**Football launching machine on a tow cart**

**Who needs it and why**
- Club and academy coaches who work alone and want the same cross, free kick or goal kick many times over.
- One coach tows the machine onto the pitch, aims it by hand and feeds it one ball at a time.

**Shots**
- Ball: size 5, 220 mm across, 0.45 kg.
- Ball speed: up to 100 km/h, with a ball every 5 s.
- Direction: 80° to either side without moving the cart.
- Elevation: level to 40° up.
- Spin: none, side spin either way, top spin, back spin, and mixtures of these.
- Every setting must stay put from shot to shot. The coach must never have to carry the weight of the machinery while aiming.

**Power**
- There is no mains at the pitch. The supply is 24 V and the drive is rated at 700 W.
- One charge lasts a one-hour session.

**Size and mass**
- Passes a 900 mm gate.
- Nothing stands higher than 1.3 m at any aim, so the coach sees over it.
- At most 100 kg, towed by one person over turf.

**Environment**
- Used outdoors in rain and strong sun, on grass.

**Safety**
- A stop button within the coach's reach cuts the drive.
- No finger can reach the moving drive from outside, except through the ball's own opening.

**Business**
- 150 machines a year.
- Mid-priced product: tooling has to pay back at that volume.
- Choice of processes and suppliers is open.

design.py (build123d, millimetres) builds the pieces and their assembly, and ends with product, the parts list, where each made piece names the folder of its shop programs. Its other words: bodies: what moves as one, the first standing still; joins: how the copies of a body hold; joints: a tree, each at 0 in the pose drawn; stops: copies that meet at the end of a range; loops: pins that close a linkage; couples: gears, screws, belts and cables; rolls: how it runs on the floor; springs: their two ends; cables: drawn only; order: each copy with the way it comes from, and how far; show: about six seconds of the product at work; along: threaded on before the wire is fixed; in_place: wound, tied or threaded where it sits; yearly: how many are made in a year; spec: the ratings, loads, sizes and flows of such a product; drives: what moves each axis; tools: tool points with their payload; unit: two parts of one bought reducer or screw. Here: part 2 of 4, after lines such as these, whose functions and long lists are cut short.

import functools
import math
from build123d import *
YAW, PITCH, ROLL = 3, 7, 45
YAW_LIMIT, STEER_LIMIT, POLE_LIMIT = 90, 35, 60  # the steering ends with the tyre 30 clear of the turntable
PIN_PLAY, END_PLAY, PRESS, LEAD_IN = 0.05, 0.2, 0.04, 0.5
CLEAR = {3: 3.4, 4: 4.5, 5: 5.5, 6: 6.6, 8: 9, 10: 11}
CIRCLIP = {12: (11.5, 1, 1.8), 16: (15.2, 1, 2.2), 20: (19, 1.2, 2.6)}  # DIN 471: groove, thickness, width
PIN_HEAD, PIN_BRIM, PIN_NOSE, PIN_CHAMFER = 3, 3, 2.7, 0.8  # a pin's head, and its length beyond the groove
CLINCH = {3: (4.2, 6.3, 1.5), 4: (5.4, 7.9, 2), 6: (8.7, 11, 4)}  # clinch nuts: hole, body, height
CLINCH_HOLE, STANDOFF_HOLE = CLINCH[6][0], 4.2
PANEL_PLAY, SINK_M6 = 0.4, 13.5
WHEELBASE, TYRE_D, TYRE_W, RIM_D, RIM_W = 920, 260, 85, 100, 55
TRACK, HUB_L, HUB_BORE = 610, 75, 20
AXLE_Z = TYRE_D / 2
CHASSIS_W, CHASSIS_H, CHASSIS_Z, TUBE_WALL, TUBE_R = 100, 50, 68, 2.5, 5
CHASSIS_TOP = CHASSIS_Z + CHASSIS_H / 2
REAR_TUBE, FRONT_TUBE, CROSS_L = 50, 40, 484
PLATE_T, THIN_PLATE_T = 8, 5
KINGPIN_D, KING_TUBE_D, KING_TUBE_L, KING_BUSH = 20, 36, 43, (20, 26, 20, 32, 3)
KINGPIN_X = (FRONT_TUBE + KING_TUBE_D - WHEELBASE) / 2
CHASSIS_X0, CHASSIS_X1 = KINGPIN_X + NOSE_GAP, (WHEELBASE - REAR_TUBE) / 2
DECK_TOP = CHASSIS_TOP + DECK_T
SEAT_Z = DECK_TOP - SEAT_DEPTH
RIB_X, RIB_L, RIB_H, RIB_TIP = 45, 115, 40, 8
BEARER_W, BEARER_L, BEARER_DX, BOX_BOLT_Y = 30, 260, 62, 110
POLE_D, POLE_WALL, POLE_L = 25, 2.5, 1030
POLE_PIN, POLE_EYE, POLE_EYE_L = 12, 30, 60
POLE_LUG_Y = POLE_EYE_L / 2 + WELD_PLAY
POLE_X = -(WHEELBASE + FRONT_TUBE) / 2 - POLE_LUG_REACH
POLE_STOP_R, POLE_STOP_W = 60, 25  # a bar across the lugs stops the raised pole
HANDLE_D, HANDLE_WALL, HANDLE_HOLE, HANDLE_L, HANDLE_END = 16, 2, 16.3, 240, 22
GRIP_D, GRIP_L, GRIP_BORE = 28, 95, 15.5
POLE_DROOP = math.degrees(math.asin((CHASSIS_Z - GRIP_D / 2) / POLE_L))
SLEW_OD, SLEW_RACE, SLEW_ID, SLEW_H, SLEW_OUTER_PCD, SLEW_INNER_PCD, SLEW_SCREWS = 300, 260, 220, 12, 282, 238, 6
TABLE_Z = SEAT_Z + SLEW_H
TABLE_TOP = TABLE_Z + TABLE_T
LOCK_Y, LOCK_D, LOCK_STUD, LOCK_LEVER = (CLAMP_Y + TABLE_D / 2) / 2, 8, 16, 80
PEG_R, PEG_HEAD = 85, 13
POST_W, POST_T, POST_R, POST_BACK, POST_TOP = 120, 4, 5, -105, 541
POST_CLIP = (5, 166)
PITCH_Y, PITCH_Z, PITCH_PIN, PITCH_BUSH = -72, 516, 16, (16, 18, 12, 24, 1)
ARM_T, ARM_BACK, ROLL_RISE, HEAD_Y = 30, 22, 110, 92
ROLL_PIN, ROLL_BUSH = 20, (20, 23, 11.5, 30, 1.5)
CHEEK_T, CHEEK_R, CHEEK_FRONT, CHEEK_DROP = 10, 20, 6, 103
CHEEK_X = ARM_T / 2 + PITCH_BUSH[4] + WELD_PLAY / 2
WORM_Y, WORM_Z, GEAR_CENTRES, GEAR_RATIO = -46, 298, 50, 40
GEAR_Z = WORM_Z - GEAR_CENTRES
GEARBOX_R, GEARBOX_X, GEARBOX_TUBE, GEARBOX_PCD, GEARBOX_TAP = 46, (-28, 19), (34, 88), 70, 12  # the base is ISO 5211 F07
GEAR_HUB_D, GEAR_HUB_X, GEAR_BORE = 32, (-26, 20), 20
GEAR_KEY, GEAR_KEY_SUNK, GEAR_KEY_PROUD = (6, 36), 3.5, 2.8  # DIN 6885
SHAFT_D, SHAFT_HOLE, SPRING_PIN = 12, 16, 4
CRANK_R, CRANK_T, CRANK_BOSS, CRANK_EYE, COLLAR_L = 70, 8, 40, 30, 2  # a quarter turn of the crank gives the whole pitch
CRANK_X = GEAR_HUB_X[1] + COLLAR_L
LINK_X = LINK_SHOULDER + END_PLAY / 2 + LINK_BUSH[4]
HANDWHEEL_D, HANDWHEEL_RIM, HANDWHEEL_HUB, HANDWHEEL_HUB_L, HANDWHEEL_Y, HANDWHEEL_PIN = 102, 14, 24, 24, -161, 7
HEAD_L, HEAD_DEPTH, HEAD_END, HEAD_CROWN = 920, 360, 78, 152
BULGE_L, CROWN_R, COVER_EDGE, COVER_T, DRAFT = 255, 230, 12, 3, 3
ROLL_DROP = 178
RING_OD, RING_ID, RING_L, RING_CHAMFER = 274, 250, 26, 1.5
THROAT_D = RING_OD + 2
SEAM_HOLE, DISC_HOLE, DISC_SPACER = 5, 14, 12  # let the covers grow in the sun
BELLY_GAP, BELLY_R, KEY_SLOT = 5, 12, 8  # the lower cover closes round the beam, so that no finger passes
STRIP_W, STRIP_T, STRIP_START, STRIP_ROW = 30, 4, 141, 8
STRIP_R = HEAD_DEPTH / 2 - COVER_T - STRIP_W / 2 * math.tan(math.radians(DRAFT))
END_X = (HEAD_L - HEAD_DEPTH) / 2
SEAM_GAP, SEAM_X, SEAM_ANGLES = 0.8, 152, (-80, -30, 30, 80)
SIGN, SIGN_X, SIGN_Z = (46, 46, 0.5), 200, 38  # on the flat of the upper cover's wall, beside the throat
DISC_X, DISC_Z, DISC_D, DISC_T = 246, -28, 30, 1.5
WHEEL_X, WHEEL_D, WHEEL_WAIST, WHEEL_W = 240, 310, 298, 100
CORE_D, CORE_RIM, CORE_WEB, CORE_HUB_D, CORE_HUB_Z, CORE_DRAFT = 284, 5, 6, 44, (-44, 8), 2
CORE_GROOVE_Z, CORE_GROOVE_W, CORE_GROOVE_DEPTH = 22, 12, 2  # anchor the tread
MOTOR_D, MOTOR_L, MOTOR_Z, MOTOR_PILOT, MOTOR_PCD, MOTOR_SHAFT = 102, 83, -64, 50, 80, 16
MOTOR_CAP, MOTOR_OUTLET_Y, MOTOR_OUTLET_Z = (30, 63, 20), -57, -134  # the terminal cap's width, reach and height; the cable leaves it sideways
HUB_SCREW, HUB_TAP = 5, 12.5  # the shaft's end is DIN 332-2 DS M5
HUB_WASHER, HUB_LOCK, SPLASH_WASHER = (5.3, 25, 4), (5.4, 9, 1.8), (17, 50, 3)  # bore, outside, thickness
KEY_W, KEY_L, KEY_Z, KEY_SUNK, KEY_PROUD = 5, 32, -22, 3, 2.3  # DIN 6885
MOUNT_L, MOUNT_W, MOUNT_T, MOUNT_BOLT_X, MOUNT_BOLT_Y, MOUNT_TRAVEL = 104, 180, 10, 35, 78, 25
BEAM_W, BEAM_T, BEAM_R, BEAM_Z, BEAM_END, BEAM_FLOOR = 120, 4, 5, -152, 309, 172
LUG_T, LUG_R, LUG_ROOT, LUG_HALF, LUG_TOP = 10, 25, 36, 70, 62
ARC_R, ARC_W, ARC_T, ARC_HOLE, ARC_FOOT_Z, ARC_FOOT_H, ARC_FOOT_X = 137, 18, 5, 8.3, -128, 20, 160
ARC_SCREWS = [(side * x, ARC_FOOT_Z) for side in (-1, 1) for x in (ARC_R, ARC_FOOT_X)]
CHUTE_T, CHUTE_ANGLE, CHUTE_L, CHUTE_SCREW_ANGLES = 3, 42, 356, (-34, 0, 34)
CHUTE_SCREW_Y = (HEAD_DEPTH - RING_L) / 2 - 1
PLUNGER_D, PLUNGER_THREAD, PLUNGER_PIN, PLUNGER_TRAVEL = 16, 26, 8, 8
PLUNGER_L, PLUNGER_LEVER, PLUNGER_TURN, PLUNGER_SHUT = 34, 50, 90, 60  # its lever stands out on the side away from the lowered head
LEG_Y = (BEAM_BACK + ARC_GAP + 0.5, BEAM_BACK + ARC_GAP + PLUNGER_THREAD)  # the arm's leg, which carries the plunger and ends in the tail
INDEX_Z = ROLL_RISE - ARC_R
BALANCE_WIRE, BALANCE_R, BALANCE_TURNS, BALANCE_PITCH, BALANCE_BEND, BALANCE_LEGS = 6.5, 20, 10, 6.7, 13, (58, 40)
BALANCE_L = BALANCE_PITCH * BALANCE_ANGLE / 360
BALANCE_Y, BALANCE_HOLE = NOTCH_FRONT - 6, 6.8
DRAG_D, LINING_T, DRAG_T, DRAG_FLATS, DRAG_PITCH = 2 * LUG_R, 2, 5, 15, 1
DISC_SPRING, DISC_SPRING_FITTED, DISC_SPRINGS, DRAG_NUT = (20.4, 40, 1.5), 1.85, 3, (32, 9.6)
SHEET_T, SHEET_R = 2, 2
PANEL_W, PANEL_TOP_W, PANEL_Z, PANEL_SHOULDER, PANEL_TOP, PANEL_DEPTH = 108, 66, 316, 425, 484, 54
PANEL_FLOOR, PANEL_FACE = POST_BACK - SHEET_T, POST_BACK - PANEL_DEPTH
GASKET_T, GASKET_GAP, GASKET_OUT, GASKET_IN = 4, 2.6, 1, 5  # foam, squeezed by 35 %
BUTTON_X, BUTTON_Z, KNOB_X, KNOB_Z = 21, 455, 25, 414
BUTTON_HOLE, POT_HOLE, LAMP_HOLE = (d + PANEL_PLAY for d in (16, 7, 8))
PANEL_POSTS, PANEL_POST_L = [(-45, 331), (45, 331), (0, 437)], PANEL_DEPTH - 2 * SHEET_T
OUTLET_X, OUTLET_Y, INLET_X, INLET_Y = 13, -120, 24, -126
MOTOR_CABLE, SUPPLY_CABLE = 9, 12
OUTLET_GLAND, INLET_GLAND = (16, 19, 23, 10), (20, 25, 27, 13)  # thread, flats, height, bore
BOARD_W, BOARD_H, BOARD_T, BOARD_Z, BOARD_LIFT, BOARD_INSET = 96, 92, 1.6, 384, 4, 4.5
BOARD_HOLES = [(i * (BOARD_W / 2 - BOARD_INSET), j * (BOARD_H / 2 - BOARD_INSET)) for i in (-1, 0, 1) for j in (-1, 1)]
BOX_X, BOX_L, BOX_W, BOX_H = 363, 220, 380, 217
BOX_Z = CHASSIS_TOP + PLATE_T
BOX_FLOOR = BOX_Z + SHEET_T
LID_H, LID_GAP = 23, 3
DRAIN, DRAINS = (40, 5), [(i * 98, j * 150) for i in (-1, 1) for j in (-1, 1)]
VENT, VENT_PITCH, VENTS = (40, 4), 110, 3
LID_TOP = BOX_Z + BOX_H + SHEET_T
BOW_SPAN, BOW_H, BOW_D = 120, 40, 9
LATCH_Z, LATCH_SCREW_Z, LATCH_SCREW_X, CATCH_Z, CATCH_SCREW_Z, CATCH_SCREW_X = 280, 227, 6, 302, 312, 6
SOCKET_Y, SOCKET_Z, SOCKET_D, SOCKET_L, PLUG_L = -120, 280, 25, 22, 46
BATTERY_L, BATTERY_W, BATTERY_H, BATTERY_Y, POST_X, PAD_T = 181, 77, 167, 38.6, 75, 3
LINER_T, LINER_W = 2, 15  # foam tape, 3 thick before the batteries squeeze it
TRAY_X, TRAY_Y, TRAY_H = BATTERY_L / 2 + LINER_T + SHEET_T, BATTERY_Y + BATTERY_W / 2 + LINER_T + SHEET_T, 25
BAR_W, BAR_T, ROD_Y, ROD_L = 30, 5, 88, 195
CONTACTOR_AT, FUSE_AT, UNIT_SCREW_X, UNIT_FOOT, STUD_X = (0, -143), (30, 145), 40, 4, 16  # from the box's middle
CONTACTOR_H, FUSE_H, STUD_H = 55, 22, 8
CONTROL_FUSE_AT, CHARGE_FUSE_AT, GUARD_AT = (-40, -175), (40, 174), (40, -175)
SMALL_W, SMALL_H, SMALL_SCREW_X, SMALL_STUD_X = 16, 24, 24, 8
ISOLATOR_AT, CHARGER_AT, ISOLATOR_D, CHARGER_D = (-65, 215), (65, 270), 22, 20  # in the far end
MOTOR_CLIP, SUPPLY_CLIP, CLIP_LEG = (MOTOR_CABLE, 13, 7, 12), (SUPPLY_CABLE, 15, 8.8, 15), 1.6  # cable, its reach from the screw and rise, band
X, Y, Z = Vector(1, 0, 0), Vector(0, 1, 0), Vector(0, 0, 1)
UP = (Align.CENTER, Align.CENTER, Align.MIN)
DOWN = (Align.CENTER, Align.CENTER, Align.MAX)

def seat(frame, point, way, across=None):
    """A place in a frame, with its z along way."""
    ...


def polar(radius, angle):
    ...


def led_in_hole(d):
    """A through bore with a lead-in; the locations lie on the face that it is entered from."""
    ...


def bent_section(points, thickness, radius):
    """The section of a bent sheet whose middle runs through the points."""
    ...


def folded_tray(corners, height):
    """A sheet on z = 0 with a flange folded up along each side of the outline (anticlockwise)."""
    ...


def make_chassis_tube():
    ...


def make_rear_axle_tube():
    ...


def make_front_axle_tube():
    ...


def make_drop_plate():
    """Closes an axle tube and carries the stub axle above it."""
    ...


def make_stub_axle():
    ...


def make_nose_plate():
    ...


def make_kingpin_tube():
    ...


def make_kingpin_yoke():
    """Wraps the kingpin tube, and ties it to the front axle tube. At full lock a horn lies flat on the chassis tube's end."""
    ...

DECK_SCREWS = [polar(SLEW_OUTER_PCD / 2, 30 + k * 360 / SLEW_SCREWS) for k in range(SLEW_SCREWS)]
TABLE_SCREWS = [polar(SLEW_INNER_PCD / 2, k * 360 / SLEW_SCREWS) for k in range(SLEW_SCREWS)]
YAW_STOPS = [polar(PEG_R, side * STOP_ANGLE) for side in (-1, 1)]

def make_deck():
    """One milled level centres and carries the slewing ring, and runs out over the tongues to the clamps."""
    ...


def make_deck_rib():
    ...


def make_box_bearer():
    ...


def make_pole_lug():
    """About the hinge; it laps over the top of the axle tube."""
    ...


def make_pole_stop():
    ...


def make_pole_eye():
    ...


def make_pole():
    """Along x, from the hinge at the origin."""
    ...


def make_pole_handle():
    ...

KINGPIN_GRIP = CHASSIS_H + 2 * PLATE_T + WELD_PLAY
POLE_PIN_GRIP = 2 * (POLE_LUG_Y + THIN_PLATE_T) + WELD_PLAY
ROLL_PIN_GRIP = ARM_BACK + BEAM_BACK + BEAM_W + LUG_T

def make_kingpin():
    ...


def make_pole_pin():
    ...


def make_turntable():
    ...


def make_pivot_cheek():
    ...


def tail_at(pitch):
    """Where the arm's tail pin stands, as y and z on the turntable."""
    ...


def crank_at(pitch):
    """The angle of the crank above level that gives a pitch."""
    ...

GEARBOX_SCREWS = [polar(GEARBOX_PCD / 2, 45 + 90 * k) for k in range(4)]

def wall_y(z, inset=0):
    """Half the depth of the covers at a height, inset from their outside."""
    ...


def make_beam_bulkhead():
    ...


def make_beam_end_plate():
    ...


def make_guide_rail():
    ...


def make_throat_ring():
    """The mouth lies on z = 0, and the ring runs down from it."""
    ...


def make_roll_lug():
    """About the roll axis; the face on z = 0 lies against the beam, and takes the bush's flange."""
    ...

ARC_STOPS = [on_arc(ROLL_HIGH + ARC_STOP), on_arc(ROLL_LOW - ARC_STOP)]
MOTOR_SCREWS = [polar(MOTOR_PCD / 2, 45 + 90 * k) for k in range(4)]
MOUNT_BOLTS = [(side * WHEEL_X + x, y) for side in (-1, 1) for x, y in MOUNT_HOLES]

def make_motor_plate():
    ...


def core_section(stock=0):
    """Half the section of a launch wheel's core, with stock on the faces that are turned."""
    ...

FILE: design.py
def make_wheel_core():
    # The finished wheel is balanced by weights stuck inside the rim; they differ from wheel to wheel and are not drawn
    with BuildPart() as core:
        revolve(Plane.XZ * core_section(), axis=Axis.Z)
        with BuildSketch(Plane.XZ):
            with Locations((CORE_D / 2, -CORE_GROOVE_Z), (CORE_D / 2, CORE_GROOVE_Z)):
                Rectangle(2 * CORE_GROOVE_DEPTH, CORE_GROOVE_W)
        revolve(axis=Axis.Z, mode=Mode.SUBTRACT)
        with Locations(Plane.YX.offset(-CORE_HUB_Z[0])):
            led_in_hole(MOTOR_SHAFT)
        with BuildSketch():
            Rectangle(MOTOR_SHAFT / 2 + KEY_PROUD, KEY_W, align=(Align.MIN, Align.CENTER))
        extrude(amount=WHEEL_W, both=True, mode=Mode.SUBTRACT)
    return core.part


def make_wheel_tread():
    """Hollow, so that it centres the ball."""
    half = WHEEL_W / 2
    with BuildPart() as tread:
        with BuildSketch(Plane.XZ) as section:
            with BuildLine():
                ThreePointArc((WHEEL_D / 2, -half), (WHEEL_WAIST / 2, 0), (WHEEL_D / 2, half))
                Polyline((WHEEL_D / 2, half), (CORE_D / 2, half), (CORE_D / 2, -half), (WHEEL_D / 2, -half))
            make_face()
            fillet(section.vertices().group_by(Axis.X)[-1], 1.5)
            with Locations((CORE_D / 2, -CORE_GROOVE_Z), (CORE_D / 2, CORE_GROOVE_Z)):
                Rectangle(2 * CORE_GROOVE_DEPTH, CORE_GROOVE_W)
        revolve(axis=Axis.Z)
    return tread.part


BULGE_ANGLE = 2 * math.atan((HEAD_CROWN - HEAD_END) / BULGE_L)
VALLEY_R = BULGE_L / math.sin(BULGE_ANGLE) - CROWN_R


@functools.cache
def cover_body(inset=0, below=0):
    """Half the head above the seam, inset from its outside: half-round ends, and a bulge over the throat."""
    crown, valley, flat = CROWN_R - inset, VALLEY_R + inset, HEAD_END - inset
    x, z = crown * math.sin(BULGE_ANGLE), HEAD_CROWN - CROWN_R + crown * math.cos(BULGE_ANGLE)
    radius = wall_y(0, inset) + below * math.tan(math.radians(DRAFT))
    with BuildPart() as body:
        with BuildSketch(Plane.XY.offset(-below)):
            SlotCenterToCenter(2 * END_X, 2 * radius)
        extrude(amount=HEAD_CROWN + below + 5, taper=DRAFT)
        with BuildSketch(Plane.XZ):
            with BuildLine():
                RadiusArc((-BULGE_L, flat), (-x, z), -valley)
                RadiusArc((-x, z), (x, z), crown)
                RadiusArc((x, z), (BULGE_L, flat), -valley)
                Polyline((BULGE_L, flat), (HEAD_L, flat), (HEAD_L, -HEAD_END), (-HEAD_L, -HEAD_END), (-HEAD_L, flat), (-BULGE_L, flat))
            make_face()
        extrude(amount=HEAD_DEPTH, both=True, mode=Mode.INTERSECT)
        rim = [e for e in body.edges() if e.bounding_box().min.Z > flat - 1 and e.bounding_box().size.X > 1]
        fillet(rim, COVER_EDGE - inset)
    return body.part


def on_wall(x, angle, z, inset=0):
    """A place on the covers' side wall, looking out; x is the centre that the wall runs round."""
    out = Vector(*polar(1, angle))
    return Plane(Vector(x, 0, z) + out * wall_y(z, inset), z_dir=out + Z * math.copysign(math.tan(math.radians(DRAFT)), z)).location


STRIP_UPPER = [(SEAM_X, angle, STRIP_ROW) for angle in (-90, 90)]
STRIP_LOWER = [(SEAM_X, angle, -STRIP_ROW) for angle in (-90, 90)] + [(END_X, angle, -STRIP_ROW) for angle in SEAM_ANGLES]
UPPER_SCREWS = [Rot(0, 0, turn) * on_wall(*spot) for turn in (0, 180) for spot in STRIP_UPPER]
LOWER_SCREWS = [Rot(0, 0, turn) * on_wall(*spot) for turn in (0, 180) for spot in STRIP_LOWER]
STRIP_HOLES = [on_wall(*spot) for spot in STRIP_UPPER + STRIP_LOWER]
DISCS = [on_wall(x, angle, DISC_Z) for angle in (-90, 90) for x in (-DISC_X, DISC_X)]
SIGNS = [on_wall(SIGN_X, angle, SIGN_Z) for angle in (-90, 90)]
THROATS = [Plane((0, side * wall_y(THROAT_D / 2), 0), z_dir=(0, *polar(side, -side * DRAFT))) for side in (-1, 1)]  # routed with the other wall lying flat
FLIP = Rot(180, 0, 0)
ARC_SEATS = [seat(Pos(), (x, -BEAM_W / 2, z), -Y) for x, z in ARC_SCREWS]
BEAM_HOLES = ARC_SEATS + [disc * Pos(0, 0, -COVER_T) for disc in DISCS]
BALANCE_SEAT = Pos(BALANCE_R, BALANCE_Y - BALANCE_L - HEAD_Y, BEAM_Z + BEAM_T)
BEAM_NUTS = [place * Pos(0, 0, -BEAM_T) * FLIP for place in BEAM_HOLES]
CHUTE_SCREWS = [Rot(0, a, 0) * Pos(0, y, CHUTE_T - RING_ID / 2) for y in (-CHUTE_SCREW_Y, CHUTE_SCREW_Y) for a in CHUTE_SCREW_ANGLES]


@functools.cache
def cover_shell():
    """Both covers come off one forming tool."""
    with BuildPart() as shell:
        add(cover_body())
        add(cover_body(COVER_T, 1), mode=Mode.SUBTRACT)
        split(bisect_by=Plane.XY.offset(SEAM_GAP / 2))
        with Locations(*THROATS):
            Cylinder(THROAT_D / 2, 2 * RING_L, mode=Mode.SUBTRACT)
    return shell.part


def make_upper_cover():
    with BuildPart() as cover:
        add(cover_shell())
        with Locations(*UPPER_SCREWS):
            Cylinder(SEAM_HOLE / 2, 4 * COVER_T, mode=Mode.SUBTRACT)
    return cover.part


def belly_slot():
    """Lets the beam and its roll lugs out of the lower cover."""
    with BuildSketch() as slot:
        RectangleRounded(2 * (BEAM_END + BELLY_GAP), BEAM_W + 2 * BELLY_GAP, BELLY_R)
        RectangleRounded(2 * (LUG_HALF + BELLY_GAP), BEAM_W + 2 * (LUG_T + BELLY_GAP), BELLY_R)
    return slot.sketch


def make_lower_cover():
    """Drawn as formed, crown up."""
    with BuildPart() as cover:
        add(cover_shell())
        with BuildSketch():
            add(belly_slot())
            with Locations(*MOUNT_BOLTS):
                SlotCenterToCenter(MOUNT_TRAVEL, KEY_SLOT)  # a hexagon key reaches the motor plates' screws
        extrude(amount=HEAD_CROWN + 1, mode=Mode.SUBTRACT)
        with Locations(*[FLIP * place for place in LOWER_SCREWS]):
            Cylinder(SEAM_HOLE / 2, 4 * COVER_T, mode=Mode.SUBTRACT)
        with Locations(*[FLIP * place for place in DISCS]):
            Cylinder(DISC_HOLE / 2, 4 * COVER_T, mode=Mode.SUBTRACT)
    return cover.part


def make_seam_strip():
    """Lies behind the seam, from one throat ring round the end to the other."""
    with BuildPart() as strip:
        with BuildSketch():
            SlotCenterToCenter(2 * END_X, 2 * STRIP_R)
            SlotCenterToCenter(2 * END_X, 2 * (STRIP_R - STRIP_T), mode=Mode.SUBTRACT)
            split(bisect_by=Plane.YZ.offset(STRIP_START))
        extrude(amount=STRIP_W / 2, both=True)
        with Locations(*STRIP_HOLES):
            Hole(4 / 2, 4 * STRIP_T)  # M4
    return strip.part


# ================================================================ control panel and battery box
PANEL_OUTLINE = [(-PANEL_W / 2, PANEL_Z), (PANEL_W / 2, PANEL_Z), (PANEL_W / 2, PANEL_SHOULDER), (PANEL_TOP_W / 2, PANEL_TOP), (-PANEL_TOP_W / 2, PANEL_TOP), (-PANEL_W / 2, PANEL_SHOULDER)]


GLAND_HOLES = [(Plane((x, PANEL_TOP, POST_BACK - OUTLET_Y), z_dir=Y), OUTLET_GLAND) for x in (-OUTLET_X, OUTLET_X)] + [(Plane((INLET_X, PANEL_Z, POST_BACK - INLET_Y), z_dir=-Y), INLET_GLAND)]
STANDOFFS = [(x, BOARD_Z + z) for x, z in BOARD_HOLES]


def make_panel_housing():
    """Stays on the pedestal, with the glands and the board. Its floor lies on z = 0, and y is the height above the ground."""
    with BuildPart() as housing:
        add(folded_tray(PANEL_OUTLINE, PANEL_DEPTH - SHEET_T - GASKET_GAP))  # a bead of sealant closes its corners, which is not drawn
        for diameter, spots in ((CLEAR[4], PANEL_POSTS), (STANDOFF_HOLE, STANDOFFS), *[(gland[0] + PANEL_PLAY, [place]) for place, gland in GLAND_HOLES]):
            with Locations(*spots):
                Hole(diameter / 2, SHEET_T)
    return housing.part


def make_panel_face():
    """Comes off with its buttons and knobs, whose leads are plugged into the board."""
    with BuildPart() as face:
        with BuildSketch():
            Polygon(*PANEL_OUTLINE, align=None)
            offset(amount=GASKET_OUT)
        extrude(amount=SHEET_T)
        for diameter, spots in ((BUTTON_HOLE, [(-BUTTON_X, BUTTON_Z), (BUTTON_X, BUTTON_Z)]), (POT_HOLE, [(-KNOB_X, KNOB_Z), (KNOB_X, KNOB_Z)]), (LAMP_HOLE, [(0, BUTTON_Z)]), (CLEAR[4], PANEL_POSTS)):
            with Locations(*spots):
                Hole(diameter / 2)
    return face.part


def make_panel_gasket():
    with BuildPart() as gasket:
        with BuildSketch():
            outline = Polygon(*PANEL_OUTLINE, align=None, mode=Mode.PRIVATE)
            offset(outline, amount=GASKET_OUT, mode=Mode.ADD)
            offset(outline, amount=-GASKET_IN, kind=Kind.INTERSECTION, mode=Mode.SUBTRACT)
        extrude(amount=GASKET_T)
    return gasket.part


def make_speed_board():
    with BuildPart() as board:
        with BuildSketch():
            Rectangle(BOARD_W, BOARD_H)
        extrude(amount=BOARD_T)
        with Locations(*BOARD_HOLES):
            Hole(3.2 / 2)
    return board.part


BOX_BOLTS = [(i * BEARER_DX, j * BOX_BOLT_Y) for i in (-1, 1) for j in (-1, 1)]
UNIT_SCREWS = [(x + side * span, y) for span, spots in ((UNIT_SCREW_X, (CONTACTOR_AT, FUSE_AT)), (SMALL_SCREW_X, (CONTROL_FUSE_AT, CHARGE_FUSE_AT, GUARD_AT)))
               for x, y in spots for side in (-1, 1)]
box_end = lambda side, x, z: Plane((x, side * BOX_W / 2, z - BOX_Z), z_dir=side * Y).location
LATCH_HOLES = [box_end(side, x, LATCH_SCREW_Z) for side in (-1, 1) for x in (-LATCH_SCREW_X, LATCH_SCREW_X)]


def make_box_body():
    """Floor and end walls; the floor's underside lies on z = 0."""
    y = (BOX_W - SHEET_T) / 2
    with BuildPart() as box:
        extrude(Plane.YZ * bent_section([(-y, BOX_H), (-y, SHEET_T / 2), (y, SHEET_T / 2), (y, BOX_H)], SHEET_T, SHEET_R), amount=BOX_L / 2, both=True)
        for diameter, spots in ((CLEAR[8], BOX_BOLTS), (CLEAR[4], UNIT_SCREWS), (CLINCH_HOLE, [(0, -ROD_Y), (0, ROD_Y)]), (CLINCH[4][0], LATCH_HOLES),
                                (ISOLATOR_D + PANEL_PLAY, [box_end(1, *ISOLATOR_AT)]), (CHARGER_D + PANEL_PLAY, [box_end(1, *CHARGER_AT)])):
            with Locations(*spots):
                Hole(diameter / 2, SHEET_T)
        with BuildSketch():
            with Locations(*DRAINS):
                SlotOverall(*DRAIN, rotation=90)
        extrude(amount=SHEET_T, mode=Mode.SUBTRACT)
    return box.part


def make_rear_box_side():
    """y is the height above the ground."""
    with BuildPart() as side:
        with BuildSketch() as outline:
            with Locations((0, BOX_FLOOR)):
                Rectangle(BOX_W - 2 * SHEET_T, BOX_H - SHEET_T, align=(Align.CENTER, Align.MIN))
            fillet(outline.vertices().group_by(Axis.Y)[0], SHEET_R)
            with Locations((0, BOX_Z + BOX_H)):
                with GridLocations(VENT_PITCH, 0, VENTS, 1):
                    RectangleRounded(VENT[0], 2 * VENT[1], SHEET_R, mode=Mode.SUBTRACT)
        extrude(amount=SHEET_T)
    return side.part


def make_front_box_side():
    with BuildPart() as side:
        add(make_rear_box_side())
        with Locations((SOCKET_Y, SOCKET_Z)):
            Hole((SOCKET_D + PANEL_PLAY) / 2)
    return side.part


LID_X, LID_Y = BOX_L / 2 + LID_GAP + SHEET_T, BOX_W / 2 + LID_GAP + SHEET_T
CATCH_HOLES = [Plane((x, side * LID_Y, LID_TOP - CATCH_SCREW_Z), z_dir=side * Y).location for side in (-1, 1) for x in (-CATCH_SCREW_X, CATCH_SCREW_X)]


def make_box_lid():
    """Top down on z = 0."""
    with BuildPart() as lid:
        add(folded_tray([(-LID_X, -LID_Y), (LID_X, -LID_Y), (LID_X, LID_Y), (-LID_X, LID_Y)], LID_H))
        with GridLocations(BOW_SPAN, 0, 2, 1):
            Hole(CLEAR[4] / 2, SHEET_T)
        with Locations(*CATCH_HOLES):
            Hole(CLINCH[3][0] / 2, SHEET_T)
    return lid.part


def make_battery_tray():
    return folded_tray([(-TRAY_X, -TRAY_Y), (TRAY_X, -TRAY_Y), (TRAY_X, TRAY_Y), (-TRAY_X, TRAY_Y)], TRAY_H)


def make_battery_pad():
    with BuildPart() as pad:
        with BuildSketch():
            RectangleRounded(2 * (TRAY_X - SHEET_T - SHEET_R - 1), 2 * (TRAY_Y - SHEET_T - SHEET_R - 1), 5)
        extrude(amount=PAD_T)
    return pad.part


def make_battery_bar():
    with BuildPart() as bar:
        with BuildSketch():
            SlotCenterToCenter(2 * ROD_Y, BAR_W, rotation=90)
        extrude(amount=BAR_T)
        with GridLocations(0, 2 * ROD_Y, 1, 2):
            Hole(CLEAR[6] / 2)
    return bar.part


# ================================================================ bought: fasteners and bearings
def make_screw(kind, d, length):
    """ISO 4762 cap, ISO 7380 button, ISO 10642 countersunk or ISO 4017 hexagon head."""
    key = {3: 2, 4: 2.5, 5: 3, 6: 4, 8: 5, 10: 6}[d]
    with BuildPart() as screw:
        Cylinder(d / 2, length, align=DOWN)
        chamfer(screw.edges().sort_by(Axis.Z)[0], 0.1 * d)
        if kind == "cap":
            top = d
            Cylinder({3: 5.5, 4: 7, 5: 8.5, 6: 10, 8: 13}[d] / 2, top, align=UP)
        elif kind == "button":
            top, radius = 0.55 * d, {3: 5.7, 4: 7.6, 5: 9.5, 6: 10.5, 8: 14}[d] / 2
            with BuildSketch(Plane.XZ):
                with BuildLine():
                    Polyline((0.45 * radius, top), (0, top), (0, 0), (radius, 0), (radius, 0.15 * top))
                    RadiusArc((0.45 * radius, top), (radius, 0.15 * top), radius)
                make_face()
            revolve(axis=Axis.Z)
        elif kind == "countersunk":
            top = 0
            Cone(d / 2, 1.12 * d, 0.62 * d, align=DOWN)
        else:
            with BuildSketch():
                RegularPolygon({10: 16}[d] / 2, 6, major_radius=False)
            extrude(amount={10: 6.4}[d])
        if kind != "hexagon":
            with BuildSketch(Plane.XY.offset(top)):
                RegularPolygon(key / 2, 6, major_radius=False)
            extrude(amount=-0.35 * d, mode=Mode.SUBTRACT)
    return screw.part


def make_nut(d, flats, height, collar=0):
    with BuildPart() as nut:
        with BuildSketch():
            RegularPolygon(flats / 2, 6, major_radius=False)
        extrude(amount=height)
        if collar:
            Cylinder(0.46 * flats, height + collar, align=UP)
        Hole(d / 2)
    return nut.part


def make_washer(bore, outside, thickness):
    with BuildPart() as washer:
        Cylinder(outside / 2, thickness, align=UP)
        Hole(bore / 2)
    return washer.part


def make_clinch_nut(d):
    hole, body, height = CLINCH[d]
    with BuildPart() as nut:
        Cylinder(body / 2, height, align=UP)
        Cylinder(hole / 2, 0.9, align=DOWN)
        Hole(d / 2)
    return nut.part


def make_circlip(d):
    groove, thickness, width = CIRCLIP[d]
    with BuildPart() as ring:
        with BuildSketch():
            with Locations((0, 0.2 * width)):
                Circle(groove / 2 + 0.8 * width)
            with Locations((0, -groove / 2 - 0.5)):
                RectangleRounded(10, 5, 1.5)
            Circle(groove / 2, mode=Mode.SUBTRACT)
            Rectangle(3, d, align=(Align.CENTER, Align.MAX), mode=Mode.SUBTRACT)
        extrude(amount=thickness)
    return ring.part


def make_bush(bore, outside, length, flange, thickness):
    with BuildPart() as bush:
        Cylinder(outside / 2, length - thickness, align=DOWN)
        chamfer(bush.edges().sort_by(Axis.Z)[0], 0.4)
        Cylinder(flange / 2, thickness, align=UP)
        Hole(bore / 2)
    return bush.part


def make_spring_pin(length):
    with BuildPart() as pin:
        Cylinder(SPRING_PIN / 2, length)
        chamfer(pin.edges().filter_by(GeomType.CIRCLE), 0.4)
        Hole(SPRING_PIN / 2 - 0.8)
    return pin.part


def make_disc_spring():
    """Drawn as fitted; free it stands 2.65 high."""
    bore, outside, thickness = DISC_SPRING
    with BuildPart() as spring:
        with BuildSketch(Plane.XZ):
            Polygon((outside / 2, 0), (outside / 2, thickness), (bore / 2, DISC_SPRING_FITTED), (bore / 2, DISC_SPRING_FITTED - thickness), align=None)
        revolve(axis=Axis.Z)
    return spring.part


def make_drag_nut():
    outside, height = DRAG_NUT
    with BuildPart() as nut:
        with BuildSketch():
            Circle(outside / 2)
            with PolarLocations(outside / 2, 4):
                Rectangle(4, 4, mode=Mode.SUBTRACT)
        extrude(amount=height - 3)
        Cylinder(outside / 2 - 2.5, height, align=UP)
        Hole(ROLL_PIN / 2)
    return nut.part


def make_key(width, length):
    """Along z; x points away from the shaft's axis."""
    with BuildPart() as key:
        with BuildSketch(Plane.YZ):
            SlotOverall(length, width, rotation=90)
        extrude(amount=width)
    return key.part


def make_pad(length, width, thickness):
    with BuildPart() as pad:
        Box(length, width, thickness, align=UP)
    return pad.part


def make_rod():
    with BuildPart() as rod:
        Cylinder(6 / 2, ROD_L, align=DOWN)
    return rod.part


def make_panel_post():
    with BuildPart() as post:
        with BuildSketch():
            RegularPolygon(7 / 2, 6, major_radius=False)
        extrude(amount=PANEL_POST_L)
        Cylinder(4 / 2, 8, align=DOWN)
        with Locations((0, 0, PANEL_POST_L)):
            Hole(4 / 2, 9)
    return post.part


def slew_ring(outside, inside, screws, lift):
    with BuildPart() as ring:
        with Locations((0, 0, lift)):
            Cylinder(outside / 2, SLEW_H - 1, align=UP)
        Hole(inside / 2)
        with Locations(*screws):
            Hole(6 / 2)
    return ring.part


def make_slewing_outer_ring():
    with BuildPart() as ring:
        add(slew_ring(SLEW_OD, SLEW_RACE + 0.1, DECK_SCREWS, 0))
        with Locations((0, 0, SLEW_H / 2)):
            Torus(SLEW_RACE / 2, 3.05, mode=Mode.SUBTRACT)  # raceway
    return ring.part


def make_slewing_inner_ring():
    with BuildPart() as ring:
        add(slew_ring(SLEW_RACE, SLEW_ID, TABLE_SCREWS, 1))
        with Locations((0, 0, SLEW_H / 2)):
            Torus(SLEW_RACE / 2, 3)  # the row of balls
    return ring.part


QUADRANT, WORM = (38, 16), (11, 32)  # radius and width of the gearbox's toothed parts, whose teeth are not drawn


def make_gearbox_case():
    """About the output, with the base toward -z; the worm lies along x."""
    worm_axis = Plane((0, GEAR_CENTRES, 0), z_dir=-X)
    with BuildPart() as case:
        with BuildSketch(Plane.XY.offset(GEARBOX_X[0])):
            Circle(GEARBOX_R)
        extrude(amount=GEARBOX_X[1] - GEARBOX_X[0])
        fillet(case.edges().sort_by(Axis.Z)[-1], 2)
        Box(2 * WORM[1], GEAR_CENTRES, GEARBOX_TUBE[0] - 4, align=(Align.CENTER, Align.MIN, Align.CENTER))
        with Locations(worm_axis):
            Cylinder(GEARBOX_TUBE[0] / 2, GEARBOX_TUBE[1])
        with BuildSketch(Plane.XZ):  # the two stop screws with their locknuts
            with GridLocations(GEARBOX_R, 0, 2, 1):
                RegularPolygon(13 / 2, 6, major_radius=False)
        extrude(amount=GEARBOX_R + 6)
        Cylinder(QUADRANT[0] + 1, QUADRANT[1] + END_PLAY, mode=Mode.SUBTRACT)
        Hole((GEAR_HUB_D + PIN_PLAY) / 2)
        with Locations(worm_axis):
            Cylinder(WORM[0] + 1.5, WORM[1] + END_PLAY, mode=Mode.SUBTRACT)
        with Locations(worm_axis.offset(GEARBOX_TUBE[1] / 2)):
            Hole((SHAFT_D + PIN_PLAY) / 2, GEARBOX_TUBE[1] - 4)
        with Locations(*[(x, y, GEARBOX_X[0]) for x, y in GEARBOX_SCREWS]):
            Hole(8 / 2, GEARBOX_TAP)
    return case.part


def make_gearbox_output():
    with BuildPart() as output:
        Cylinder(*QUADRANT)
        with Locations((0, 0, GEAR_HUB_X[0])):
            Cylinder(GEAR_HUB_D / 2, GEAR_HUB_X[1] - GEAR_HUB_X[0], align=UP)
        with BuildSketch():
            Circle(GEAR_BORE / 2)
            Rectangle(GEAR_BORE / 2 + GEAR_KEY_PROUD, GEAR_KEY[0], align=(Align.MIN, Align.CENTER))
        extrude(amount=GEARBOX_R, both=True, mode=Mode.SUBTRACT)
    return output.part


def make_gearbox_input():
    """About the worm's middle; z runs to the handwheel."""
    with BuildPart() as shaft:
        with Locations((0, 0, 5 - GEARBOX_TUBE[1] / 2)):
            Cylinder((SHAFT_D - PRESS) / 2, GEARBOX_TUBE[1] / 2 - 5 + WORM_Y - HANDWHEEL_Y + HANDWHEEL_HUB_L, align=UP)
        chamfer(shaft.edges().filter_by(GeomType.CIRCLE), PIN_CHAMFER)
        Cylinder(*WORM)
        with Locations(Plane.YZ.shift_origin((0, 0, WORM_Y - HANDWHEEL_Y + HANDWHEEL_PIN))):
            Hole(SPRING_PIN / 2)
    return shaft.part


# ================================================================ bought: wheels, grips and latches
CART_BEARING = (47, 14)
CART_BEARINGS_Z = [(0, 0, side * (HUB_L - 2 - CART_BEARING[1]) / 2) for side in (-1, 1)]


def make_cart_rim():
    with BuildPart() as rim:
        Cylinder(RIM_D / 2, RIM_W)
        with Locations((0, 0, (RIM_W + 2.5) / 2), (0, 0, -(RIM_W + 2.5) / 2)):
            Cylinder(RIM_D / 2 + 12, 2.5)  # flanges
        Hole(RIM_D / 2 - 2.5)
        Cylinder(RIM_D / 2 - 2, 4)  # the two halves meet here
        Cylinder(CART_BEARING[0] / 2 + 2.5, HUB_L - 2)
        with BuildSketch():
            with PolarLocations(39, 4, 45):
                RegularPolygon(7.5, 6)  # bolts and nuts
        extrude(amount=8, both=True)
        with Locations((RIM_D / 2 - 6, 0, 0)):
            Cylinder(4, 32, align=UP)  # valve
        Hole(CART_BEARING[0] / 2 - 2)
        with Locations(*CART_BEARINGS_Z):
            Cylinder(CART_BEARING[0] / 2, CART_BEARING[1], mode=Mode.SUBTRACT)
    return rim.part


def make_cart_bearings():
    with BuildPart() as bearings:
        Cylinder(HUB_BORE / 2 + 2.5, HUB_L)  # inner rings and spacer
        with Locations(*CART_BEARINGS_Z):
            Cylinder(CART_BEARING[0] / 2 - 0.03, CART_BEARING[1])
        Hole(HUB_BORE / 2)
    return bearings.part


def make_cart_tyre():
    middle, tall = (TYRE_D + RIM_D) / 4, (TYRE_D - RIM_D) / 2
    with BuildPart() as tyre:
        with BuildSketch(Plane.XZ):
            with Locations((middle, 0)):
                RectangleRounded(tall, TYRE_W, 34)
            with Locations((RIM_D / 2, 0)):
                Rectangle(25, 2 * TYRE_W, mode=Mode.SUBTRACT)
                Rectangle(16, RIM_W, align=(Align.MIN, Align.CENTER))  # beads
            with Locations((middle + 2, 0)):
                RectangleRounded(tall - 20, TYRE_W - 14, 28, mode=Mode.SUBTRACT)
            with Locations(*[(TYRE_D / 2 - drop, side * z) for z, drop in ((6, 0), (18, 1.5), (29, 7)) for side in (-1, 1)]):
                Rectangle(7, 2.5, mode=Mode.SUBTRACT)  # tread
        revolve(axis=Axis.Z)
    return tyre.part


def make_grip():
    with BuildPart() as grip:
        Cylinder(GRIP_D / 2, GRIP_L, align=DOWN)
        fillet(grip.edges().filter_by(GeomType.CIRCLE), 4)
        with Locations((0, 0, -4)):
            Cylinder(GRIP_BORE / 2, GRIP_L, align=DOWN, mode=Mode.SUBTRACT)  # stretched on
    return grip.part


def make_pole_plug():
    with BuildPart() as plug:
        Cylinder(POLE_D / 2, 4, align=UP)
        fillet(plug.edges().sort_by(Axis.Z)[-1], 2)
        Cylinder(POLE_D / 2 - POLE_WALL - 1, 13, align=DOWN)
        with Locations(*[(0, 0, -z) for z in (4, 7.5, 11)]):
            Cylinder(POLE_D / 2 - POLE_WALL + 0.4, 1.2)  # ribs, squeezed in the tube
    return plug.part


def make_lock_lever():
    """The stud's tip lies on z = 0."""
    with BuildPart() as lever:
        Cylinder(LOCK_D / 2, LOCK_STUD, align=UP)
        chamfer(lever.edges().sort_by(Axis.Z)[0], 1)
        with Locations((0, 0, LOCK_STUD)):
            Cylinder(10, 14, align=UP)
        fillet(lever.edges().sort_by(Axis.Z)[-1], 3)
        with BuildSketch(Plane.XY.offset(LOCK_STUD + 3)):
            with Locations((0, LOCK_LEVER / 2)):
                SlotOverall(LOCK_LEVER, 14, rotation=90)
        extrude(amount=8)
    return lever.part


def make_handwheel():
    """The hub stands on z = 0, and the rim is dished toward the hand."""
    radius, rise = (HANDWHEEL_D - HANDWHEEL_RIM) / 2, HANDWHEEL_HUB_L + 4
    with BuildPart() as wheel:
        Cylinder(HANDWHEEL_HUB / 2, HANDWHEEL_HUB_L, align=UP)
        with Locations((0, 0, rise)):
            Torus(radius, HANDWHEEL_RIM / 2)
        for angle in (30, 150, 270):
            with BuildSketch(Plane.XZ.rotated((0, 0, angle))):
                Polygon((8, HANDWHEEL_HUB_L - 9), (radius, rise - 4), (radius, rise + 2), (8, HANDWHEEL_HUB_L - 1), align=None)
            extrude(amount=4.5, both=True)
        Hole(SHAFT_D / 2)
        with Locations(Plane.YZ.shift_origin((0, 0, HANDWHEEL_PIN))):
            Hole(SPRING_PIN / 2)
    return wheel.part


PLUNGER_CAM = PLUNGER_L - 20  # the height of the lever's root while the pin is in


def make_plunger_body():
    with BuildPart() as body:
        Cylinder(PLUNGER_D / 2, PLUNGER_THREAD, align=DOWN)
        with BuildSketch():
            RegularPolygon(19 / 2, 6, major_radius=False)
        extrude(amount=8)
        Cylinder(PLUNGER_D / 2, PLUNGER_L, align=UP)
        Hole(PLUNGER_PIN / 2 + 0.03)
        with BuildSketch(Plane.XY.offset(PLUNGER_CAM - 4)):  # the cam's window, with its ramp and rest notch left out
            Polygon((-4, -4), (PLUNGER_D, -4), (PLUNGER_D, PLUNGER_D), (-4, PLUNGER_D), align=None)
        extrude(amount=PLUNGER_TRAVEL + 8, mode=Mode.SUBTRACT)
    return body.part


def make_plunger_pin():
    with BuildPart() as pin:
        with Locations((0, 0, PLUNGER_L - PLUNGER_TRAVEL)):
            Cylinder(PLUNGER_PIN / 2, PLUNGER_L + PLUNGER_THREAD, align=DOWN)
        chamfer(pin.edges().sort_by(Axis.Z)[0], 0.6)
        with BuildSketch(Plane.XY.offset(PLUNGER_CAM)) as lever:
            Polygon((0, 0), (PLUNGER_LEVER, 0), (PLUNGER_LEVER, 6), (PLUNGER_D, 6), (PLUNGER_D, 3.5), (0, 3.5), align=None)
            fillet(lever.vertices().sort_by(Axis.X)[-2:].sort_by(Axis.Y)[-1], 5)
        revolve(axis=Axis((0, 0, PLUNGER_CAM), X))
    return pin.part


def make_bow_handle():
    with BuildPart() as handle:
        with BuildLine(Plane.XZ):
            FilletPolyline((-BOW_SPAN / 2, 0), (-BOW_SPAN / 2, BOW_H - BOW_D / 2), (BOW_SPAN / 2, BOW_H - BOW_D / 2), (BOW_SPAN / 2, 0), radius=16)
        with BuildSketch():
            with Locations((-BOW_SPAN / 2, 0)):
                Circle(BOW_D / 2)
        sweep()
        with GridLocations(BOW_SPAN, 0, 2, 1):
            Hole(4 / 2, 12)
    return handle.part


LATCH_RISE = LID_GAP + SHEET_T + 4  # the bail's middle above the box's wall

def make_latch():
    """Drawn shut, on z = 0, with the lever's pivot at the origin and y up."""
    tail, reach = LATCH_SCREW_Z - LATCH_Z, CATCH_Z - LATCH_Z + 1.5
    with BuildPart() as latch:
        with BuildSketch():
            with Locations((0, tail / 2)):
                RectangleRounded(22, 12 - tail, 3)
        extrude(amount=1.5)
        with Locations((-LATCH_SCREW_X, tail), (LATCH_SCREW_X, tail)):
            Hole(CLEAR[4] / 2)
        with BuildSketch(Plane.YZ) as lever:
            Polygon((6, 1), (6, 14), (-38, 13), (-46, 16), (-46, 13.5), (-36, 8), (-12, 1), align=None)
            fillet(lever.vertices().sort_by(Axis.X)[-2:].sort_by(Axis.Y)[-1], 5)
        extrude(amount=8, both=True)
        with BuildSketch(Plane.XY.offset(LATCH_RISE)):  # the bail
            with Locations((0, (reach - 8) / 2)):
                RectangleRounded(25, reach + 11, 4)
                RectangleRounded(19, reach + 5, 1, mode=Mode.SUBTRACT)
        extrude(amount=1.5, both=True)
    return latch.part


def make_catch_plate():
    """On z = 0; the bail bears on the hook at y = 0."""
    with BuildPart() as catch:
        with BuildSketch(Plane.YZ):
            Polygon((-1.5, 0), (14, 0), (14, 1), (0, 1), (0, 5.6), (2.5, 5.6), (2.5, 7), (-1.5, 7), align=None)
        extrude(amount=6, both=True)
        with Locations((0, CATCH_SCREW_Z - CATCH_Z, 0)):
            Box(20, 8, 1, align=UP)
            with GridLocations(2 * CATCH_SCREW_X, 0, 2, 1):
                Hole(CLEAR[3] / 2)
    return catch.part


# ================================================================ bought: electrics
def make_motor_case():
    """The face lies on z = 0, and the terminal cap stands toward -y."""
    with BuildPart() as case:
        Cylinder(MOTOR_D / 2, MOTOR_L, align=DOWN)
        chamfer(case.edges().filter_by(GeomType.CIRCLE), 2)
        with BuildSketch(Plane.XZ):
            with Locations((MOTOR_D / 2, -12), (MOTOR_D / 2, 7 - MOTOR_L)):
                Rectangle(1, 1)  # seams of the end shields
        revolve(axis=Axis.Z, mode=Mode.SUBTRACT)
        Cylinder(MOTOR_PILOT / 2, 3, align=UP)
        with BuildSketch(Plane.XZ):
            with Locations((0, MOTOR_OUTLET_Z - MOTOR_Z)):
                RectangleRounded(MOTOR_CAP[0], MOTOR_CAP[2], 4)
        extrude(amount=MOTOR_CAP[1])
        with Locations((0, 0, -15)):
            Cylinder(35, MOTOR_L - 29, align=DOWN, mode=Mode.SUBTRACT)  # inside the magnets
        Hole(10.03, MOTOR_L - 4)
        with Locations(*MOTOR_SCREWS):
            Hole(6 / 2, 12)
    return case.part


def make_motor_rotor():
    with BuildPart() as rotor:
        with Locations((0, 0, 5 - MOTOR_L)):
            Cylinder(10, MOTOR_L - 5 + CORE_HUB_Z[0] - SPLASH_WASHER[2] - MOTOR_Z, align=UP)
            Cylinder((MOTOR_SHAFT - 0.02) / 2, MOTOR_L - 5 - MOTOR_Z, align=UP)
        chamfer(rotor.edges().sort_by(Axis.Z)[-1], 0.8)
        with Locations((0, 0, -15.1)):
            Cylinder(34, MOTOR_L - 29.2, align=DOWN)  # armature
        with Locations((MOTOR_SHAFT / 2 - KEY_SUNK, 0, KEY_Z - MOTOR_Z)):
            add(make_key(KEY_W, KEY_L), mode=Mode.SUBTRACT)
        with Locations((0, 0, -MOTOR_Z)):
            Hole(HUB_SCREW / 2, HUB_TAP)
    return rotor.part


def make_battery():
    with BuildPart() as battery:
        Box(BATTERY_L, BATTERY_W, BATTERY_H, align=UP)
        fillet(battery.edges().filter_by(Axis.Z), 4)
        with Locations((-POST_X, 0, BATTERY_H), (POST_X, 0, BATTERY_H)):
            Cylinder(6, STUD_H, align=UP)
    return battery.part


def make_battery_liner():
    with BuildPart() as liner:
        Box(2 * (TRAY_X - SHEET_T), 2 * (TRAY_Y - SHEET_T), LINER_W, align=DOWN)
        Box(2 * (TRAY_X - SHEET_T - LINER_T), 2 * (TRAY_Y - SHEET_T - LINER_T), LINER_W, align=DOWN, mode=Mode.SUBTRACT)
    return liner.part


def floor_unit(width, height, screw_x=UNIT_SCREW_X, stud_x=STUD_X):
    """A housing on a foot with two holes, and two studs on top."""
    with BuildPart() as unit:
        with BuildSketch():
            RectangleRounded(2 * screw_x + 14, width, 5)
        extrude(amount=UNIT_FOOT)
        Box(2 * screw_x - 20, width, height, align=UP)
        with Locations((-stud_x, 0, height), (stud_x, 0, height)):
            Cylinder(3, STUD_H, align=UP)
        with GridLocations(2 * screw_x, 0, 2, 1):
            Hole(CLEAR[4] / 2)
    return unit.part


def make_small_fuse():
    return floor_unit(SMALL_W, SMALL_H, SMALL_SCREW_X, SMALL_STUD_X)


def make_battery_guard():
    return floor_unit(SMALL_W, SMALL_H, SMALL_SCREW_X, SMALL_STUD_X)


def make_contactor():
    return floor_unit(40, CONTACTOR_H)


def make_fuse_holder():
    return floor_unit(26, FUSE_H)


def panel_body(collar, collar_h, thread, depth, bore=0, bore_depth=0):
    """A unit for a round hole: its collar stands on z = 0, and its threaded barrel runs down."""
    with BuildPart() as body:
        Cylinder(collar / 2, collar_h, align=UP)
        chamfer(body.edges().sort_by(Axis.Z)[-1], 0.6)
        Cylinder(thread / 2, depth, align=DOWN)
        if bore:
            with Locations((0, 0, collar_h)):
                Hole(bore / 2, bore_depth)
    return body.part


def make_socket():
    return panel_body(31, 3, SOCKET_D, SOCKET_L, 18, 14)


def make_plug():
    with BuildPart() as plug:
        Cylinder(18 / 2, 13, align=DOWN)
        Cylinder(12, 18, align=UP)
        with Locations((0, 0, 18)):
            Cone(10, SUPPLY_CABLE / 2 + 1.5, PLUG_L - 21, align=UP)
    return plug.part


def make_charging_socket():
    return panel_body(26, 3, CHARGER_D, SOCKET_L, 14, 14)


ISOLATOR_L = 36


def make_isolator():
    with BuildPart() as body:
        add(panel_body(40, 6, ISOLATOR_D, ISOLATOR_L, 10.1, 15.1))
        with Locations((0, 0, -8)):
            Cylinder(8.1, 2.2, mode=Mode.SUBTRACT)
    return body.part


def make_isolator_key():
    with BuildPart() as key:
        Cylinder(5, 15, align=DOWN)
        with Locations((0, 0, -14)):
            Cylinder(8, 2)  # keeps it in the body
        Cylinder(12, 5, align=UP)
        with BuildSketch():
            SlotOverall(40, 8)
        extrude(amount=18)
    return key.part


def make_gland(d, flats, height, bore):
    with BuildPart() as gland:
        with BuildSketch():
            RegularPolygon(flats / 2, 6, major_radius=False)
        extrude(amount=5)
        Cylinder(d / 2, d / 2, align=DOWN)
        with Locations((0, 0, 5)):
            Cylinder(flats / 2 + 0.5, height - 5, align=UP)
        fillet(gland.edges().sort_by(Axis.Z)[-1], 4)
        Hole(bore / 2)
    return gland.part


def make_cable_clip(cable, reach, rise, band):
    """The screw stands at the origin, and the cable runs along y."""
    with BuildPart() as clip:
        with BuildSketch(Plane.XZ):
            with Locations((-reach, rise)):
                Circle(rise)
            with Locations((-reach, 0)):
                Rectangle(reach + 6.5, CLIP_LEG, align=Align.MIN)
            with Locations((-reach, rise)):
                Circle(cable / 2 + 0.1, mode=Mode.SUBTRACT)
        extrude(amount=band / 2, both=True)
        Hole(6.4 / 2)
    return clip.part


BUTTON_L, LAMP_L, POT_L = 33, 18, 8.5


def make_start_body():
    return panel_body(18, 2, 16, BUTTON_L, 12.1, 10)


def make_start_button():
    with BuildPart() as button:
        with Locations((0, 0, 5)):
            Cylinder(6, 10.5, align=DOWN)
        fillet(button.edges().sort_by(Axis.Z)[-1], 1)
    return button.part


def make_stop_body():
    return panel_body(20, 5, 16, BUTTON_L, 12.1, 15)


def make_stop_head():
    with BuildPart() as head:
        with Locations((0, 0, 13)):
            Cylinder(12, 11, align=UP)
            fillet(head.edges().sort_by(Axis.Z)[-1], 5)
            Cylinder(6, 19, align=DOWN)
    return head.part


def make_lamp():
    with BuildPart() as lamp:
        add(panel_body(10, 1.5, 8, LAMP_L))
        Sphere(2.8)
    return lamp.part


def make_pot_body():
    """Seats on the panel's back at z = 0."""
    with BuildPart() as body:
        Cylinder(16.5 / 2, POT_L, align=DOWN)
        Cylinder(7 / 2, 7, align=UP)
        with Locations((0, -10, -3)):
            Box(14, 8, 1.5)  # lugs
        with Locations((0, 0, 7)):
            Hole(6.06 / 2, 12)
    return body.part


def d_shaft():
    with BuildPart() as shaft:
        with Locations((0, 0, 20)):
            Cylinder(3, 24.9, align=DOWN)
        with Locations((0, 4.5, 20)):
            Box(6, 6, 10, align=DOWN, mode=Mode.SUBTRACT)
    return shaft.part


def make_pot_shaft():
    return d_shaft()


def make_speed_knob():
    with BuildPart() as knob:
        with BuildSketch(Plane.XY.offset(5)):
            Circle(10)
            with PolarLocations(10.6, 12):
                Circle(1.4, mode=Mode.SUBTRACT)
        extrude(amount=18)
        with Locations((0, 0, 5)):
            Cone(13.5, 10, 4, align=UP)
            Cylinder(8, 3, align=UP, mode=Mode.SUBTRACT)
        add(d_shaft(), mode=Mode.SUBTRACT)
    return knob.part


# ================================================================ frames
CART = Pos()
POLE = Pos(POLE_X, 0, CHASSIS_Z) * Rot(0, 0, 180) * Rot(0, POLE_DROOP, 0)
TURRET = Rot(0, 0, YAW)
TILT = TURRET * Pos(0, PITCH_Y, PITCH_Z) * Rot(PITCH, 0, 0)
HEAD = TILT * Pos(0, HEAD_Y, ROLL_RISE) * Rot(0, -ROLL, 0) * Pos(0, 0, ROLL_DROP)
BOX = Pos(BOX_X, 0, 0)
BOARD = seat(TURRET, (0, PANEL_FLOOR - BOARD_LIFT, BOARD_Z), -Y, X)
CRANK = crank_at(PITCH)
GEARBOX = seat(TURRET, (0, WORM_Y, GEAR_Z), X, Y)
GEAR = GEARBOX * Rot(0, 0, CRANK)
CRANK_SEATING = GEAR * Pos(0, 0, CRANK_X) * FLIP
CRANK_END = Vector(0, WORM_Y, GEAR_Z) + Vector(0, *polar(CRANK_R, CRANK))
TAIL = Vector(0, *tail_at(PITCH))
on_shaft = lambda y: seat(TURRET, (0, y, WORM_Z), -Y, X)
on_panel = lambda x, z: seat(TURRET, (x, PANEL_FACE, z), -Y, X)
behind = lambda place: place * Pos(0, 0, -SHEET_T) * FLIP
clip_on = lambda place, grip: place * Pos(0, 0, -grip - END_PLAY / 2) * FLIP

CORNERS = [(x, side) for x in (WHEELBASE / 2, -WHEELBASE / 2) for side in (-1, 1)]  # rear, then front
DROPS = [seat(CART, (x, side * CROSS_L / 2, AXLE_Z), side * Y, -side * X) for x, side in CORNERS]
HUBS = [seat(CART, (x, side * TRACK / 2, AXLE_Z), side * Y, X) for x, side in CORNERS]
KINGPIN = Pos(KINGPIN_X, 0, CHASSIS_TOP + PLATE_T)
POLE_SEAT = seat(CART, (POLE_X, -POLE_LUG_Y - THIN_PLATE_T, CHASSIS_Z), -Y)
PITCH_SEAT = seat(TILT, (CHEEK_X + CHEEK_T, 0, 0), X)
ROLL_SEAT = seat(TILT, (0, -ARM_BACK, ROLL_RISE), -Y)
DRAG = ROLL_SEAT * Pos(0, 0, -ROLL_PIN_GRIP) * FLIP
DISC_SEATS = [DRAG * Pos(0, 0, LINING_T + DRAG_T + (k + k % 2) * DISC_SPRING_FITTED) * Rot(180 * (k % 2), 0, 0) for k in range(DISC_SPRINGS)]
BALANCE = seat(TILT, (0, BALANCE_Y, ROLL_RISE), -Y, X)
ROLL_STOPS = [seat(HEAD, (x, -BEAM_W / 2, z - ROLL_DROP), Y, Z) for x, z in ARC_STOPS]
LINK_EYES = [seat(TURRET, spot + X * LINK_X, -X, TAIL - CRANK_END) for spot in (CRANK_END, TAIL)]
PLUNGER = seat(TILT, (0, LEG_Y[1], INDEX_Z), Y, X) * Rot(0, 0, -PLUNGER_SHUT)
CLAMPS = [Pos(0, 0, SEAT_Z) * Rot(0, 0, turn) for turn in (180, 0)]  # at the operator's side, then opposite
MOTORS = [HEAD * Pos(x, 0, MOTOR_Z) for x in (-WHEEL_X, WHEEL_X)]
WHEELS = [HEAD * Pos(x, 0, 0) for x in (-WHEEL_X, WHEEL_X)]
MOUNT_SEATS = [HEAD * Pos(x, y, MOTOR_Z - BEAM_T) * FLIP for x, y in MOUNT_BOLTS]
HEAD_CLIPS = [seat(HEAD, (side * ARC_R, -BEAM_W / 2 - ARC_T, ARC_FOOT_Z), -Y, Z) for side in (-1, 1)]
FOOT_CLIP = seat(TURRET, (POST_CLIP[0], POST_BACK, POST_CLIP[1]), -Y, X)
PANEL = seat(TURRET, (0, POST_BACK, 0), -Y, X)
*OUTLETS, INLET = [PANEL * place.location for place, _ in GLAND_HOLES]
START, STOP, LAMP = on_panel(-BUTTON_X, BUTTON_Z), on_panel(BUTTON_X, BUTTON_Z), on_panel(0, BUTTON_Z)
POTS = [on_panel(x, KNOB_Z) * Pos(0, 0, -SHEET_T) for x in (-KNOB_X, KNOB_X)]
SOCKET = seat(BOX, (-BOX_L / 2, SOCKET_Y, SOCKET_Z), -X)
ISOLATOR, CHARGER = (seat(BOX, (x, BOX_W / 2, z), Y, X) for x, z in (ISOLATOR_AT, CHARGER_AT))
on_end = lambda side, y, x, z: seat(BOX, (x, side * y, z), side * Y, -side * X)
BOW_SEATS = [BOX * Pos(x, 0, LID_TOP - SHEET_T) * FLIP for x in (-BOW_SPAN / 2, BOW_SPAN / 2)]
CATCH_SEATS = [on_end(side, LID_Y, x, CATCH_SCREW_Z) for side in (-1, 1) for x in (-CATCH_SCREW_X, CATCH_SCREW_X)]
LATCH_SEATS = [on_end(side, BOX_W / 2, x, LATCH_SCREW_Z) for side in (-1, 1) for x in (-LATCH_SCREW_X, LATCH_SCREW_X)]

if __name__ == "__main__":
    drop_plate, stub_axle, nose_plate, deck_rib, box_bearer, pole_lug = make_drop_plate(), make_stub_axle(), make_nose_plate(), make_deck_rib(), make_box_bearer(), make_pole_lug()
    yoke, cheek, rail, ring, lug = make_kingpin_yoke(), make_pivot_cheek(), make_guide_rail(), make_throat_ring(), make_roll_lug()
    motor_plate, core, tread, strip, bulkhead, end_plate = make_motor_plate(), make_wheel_core(), make_wheel_tread(), make_seam_strip(), make_beam_bulkhead(), make_beam_end_plate()
    rim, bearings, tyre, grip, case, rotor, key = make_cart_rim(), make_cart_bearings(), make_cart_tyre(), make_grip(), make_motor_case(), make_motor_rotor(), make_key(KEY_W, KEY_L)
    battery, gland, cable_clip, latch, catch, rod = make_battery(), make_gland(*OUTLET_GLAND), make_cable_clip(*MOTOR_CLIP), make_latch(), make_catch_plate(), make_rod()
    pot, pot_shaft, speed_knob, panel_post, clinch_nut = make_pot_body(), make_pot_shaft(), make_speed_knob(), make_panel_post(), make_clinch_nut(6)
    screw, nut, washer, circlip, bush = map(functools.cache, (make_screw, make_nut, make_washer, make_circlip, make_bush))
    assembly = Compound(children=[
        Pos(CHASSIS_X0, 0, CHASSIS_Z) * make_chassis_tube(),  # Chassis tube-1
        Pos(WHEELBASE / 2, 0, CHASSIS_Z) * make_rear_axle_tube(),  # Rear axle tube-1
        Pos(-WHEELBASE / 2, 0, CHASSIS_Z) * make_front_axle_tube(),  # Front axle tube-1
        *[place * drop_plate for place in DROPS],  # Drop plate
        *[place * Pos(0, 0, PLATE_T) * stub_axle for place in DROPS],  # Stub axle
        *[Pos(KINGPIN_X, 0, z) * nose_plate for z in (CHASSIS_TOP, CHASSIS_TOP - CHASSIS_H - PLATE_T)],  # Nose plate
        Pos(0, 0, CHASSIS_TOP) * make_deck(),  # Deck-1
        *[seat(CART, (x, side * CHASSIS_W / 2, CHASSIS_TOP), side * X, side * Y) * deck_rib for side in (-1, 1) for x in (-RIB_X, RIB_X)],  # Deck rib
        *[Pos(BOX_X + x, 0, CHASSIS_TOP) * box_bearer for x in (-BEARER_DX, BEARER_DX)],  # Box bearer
        Pos(KINGPIN_X, 0, CHASSIS_Z) * make_kingpin_tube(),  # Kingpin tube-1
        *[Pos(KINGPIN_X, 0, CHASSIS_Z + z) * yoke for z in (TUBE_R - FRONT_TUBE / 2, FRONT_TUBE / 2 - TUBE_R - THIN_PLATE_T)],  # Kingpin yoke
        *[seat(CART, (KINGPIN_X, 0, CHASSIS_Z + side * KING_TUBE_L / 2), side * Z) * bush(*KING_BUSH) for side in (1, -1)],  # Kingpin bush
        KINGPIN * make_kingpin(),  # Kingpin-1
        clip_on(KINGPIN, KINGPIN_GRIP) * circlip(KINGPIN_D),  # Kingpin circlip-1
        *[seat(CART, (POLE_X, y, CHASSIS_Z), -Y, X) * pole_lug for y in (-POLE_LUG_Y, POLE_LUG_Y + THIN_PLATE_T)],  # Pole lug
        POLE * Rot(0, -POLE_DROOP - POLE_LIMIT, 0) * Pos(POLE_STOP_R, 0, POLE_D / 2) * make_pole_stop(),  # Pole stop-1
        POLE_SEAT * make_pole_pin(),  # Pole pin-1
        clip_on(POLE_SEAT, POLE_PIN_GRIP) * circlip(POLE_PIN),  # Pole circlip-1
        seat(POLE, (0, 0, 0), Y, X) * make_pole_eye(),  # Pole eye-1
        POLE * make_pole(),  # Pole-1
        seat(POLE, (POLE_L, 0, 0), Y) * make_pole_handle(),  # Pole handle-1
        *[seat(POLE, (POLE_L, side * (HANDLE_L / 2 + 4), 0), side * Y) * grip for side in (1, -1)],  # Grip
        seat(POLE, (POLE_L + HANDLE_END, 0, 0), X) * make_pole_plug(),  # Pole plug-1
        *[place * rim for place in HUBS],  # Cart rim
        *[place * bearings for place in HUBS],  # Cart bearings
        *[place * tyre for place in HUBS],  # Cart tyre
        *[place * Pos(0, 0, HUB_L / 2) * washer(13, 24, 2.5) for place in HUBS],  # Axle washer
        *[place * Pos(0, 0, HUB_L / 2 + 2.5) * nut(12, 18, 10.8, 3.6) for place in HUBS],  # Axle nut
        Pos(0, 0, SEAT_Z) * make_slewing_outer_ring(),  # Slewing outer ring-1
        TURRET * Pos(0, 0, SEAT_Z) * make_slewing_inner_ring(),  # Slewing inner ring-1
        *[Pos(x, y, CHASSIS_TOP) * FLIP * screw("cap", 6, 14) for x, y in DECK_SCREWS],  # Deck screw
        *[Pos(x, y, DECK_TOP) * screw("cap", 8, 16) for x, y in YAW_STOPS],  # Yaw stop
        *[Pos(x, y, CHASSIS_TOP) * FLIP * nut(8, 13, 6.8, 2.4) for x, y in YAW_STOPS],  # Yaw stop nut
        TURRET * Pos(0, 0, TABLE_TOP) * make_turntable(),  # Turntable-1
        TURRET * Pos(PEG_R, 0, TABLE_Z) * FLIP * screw("cap", 8, 12),  # Yaw peg-1
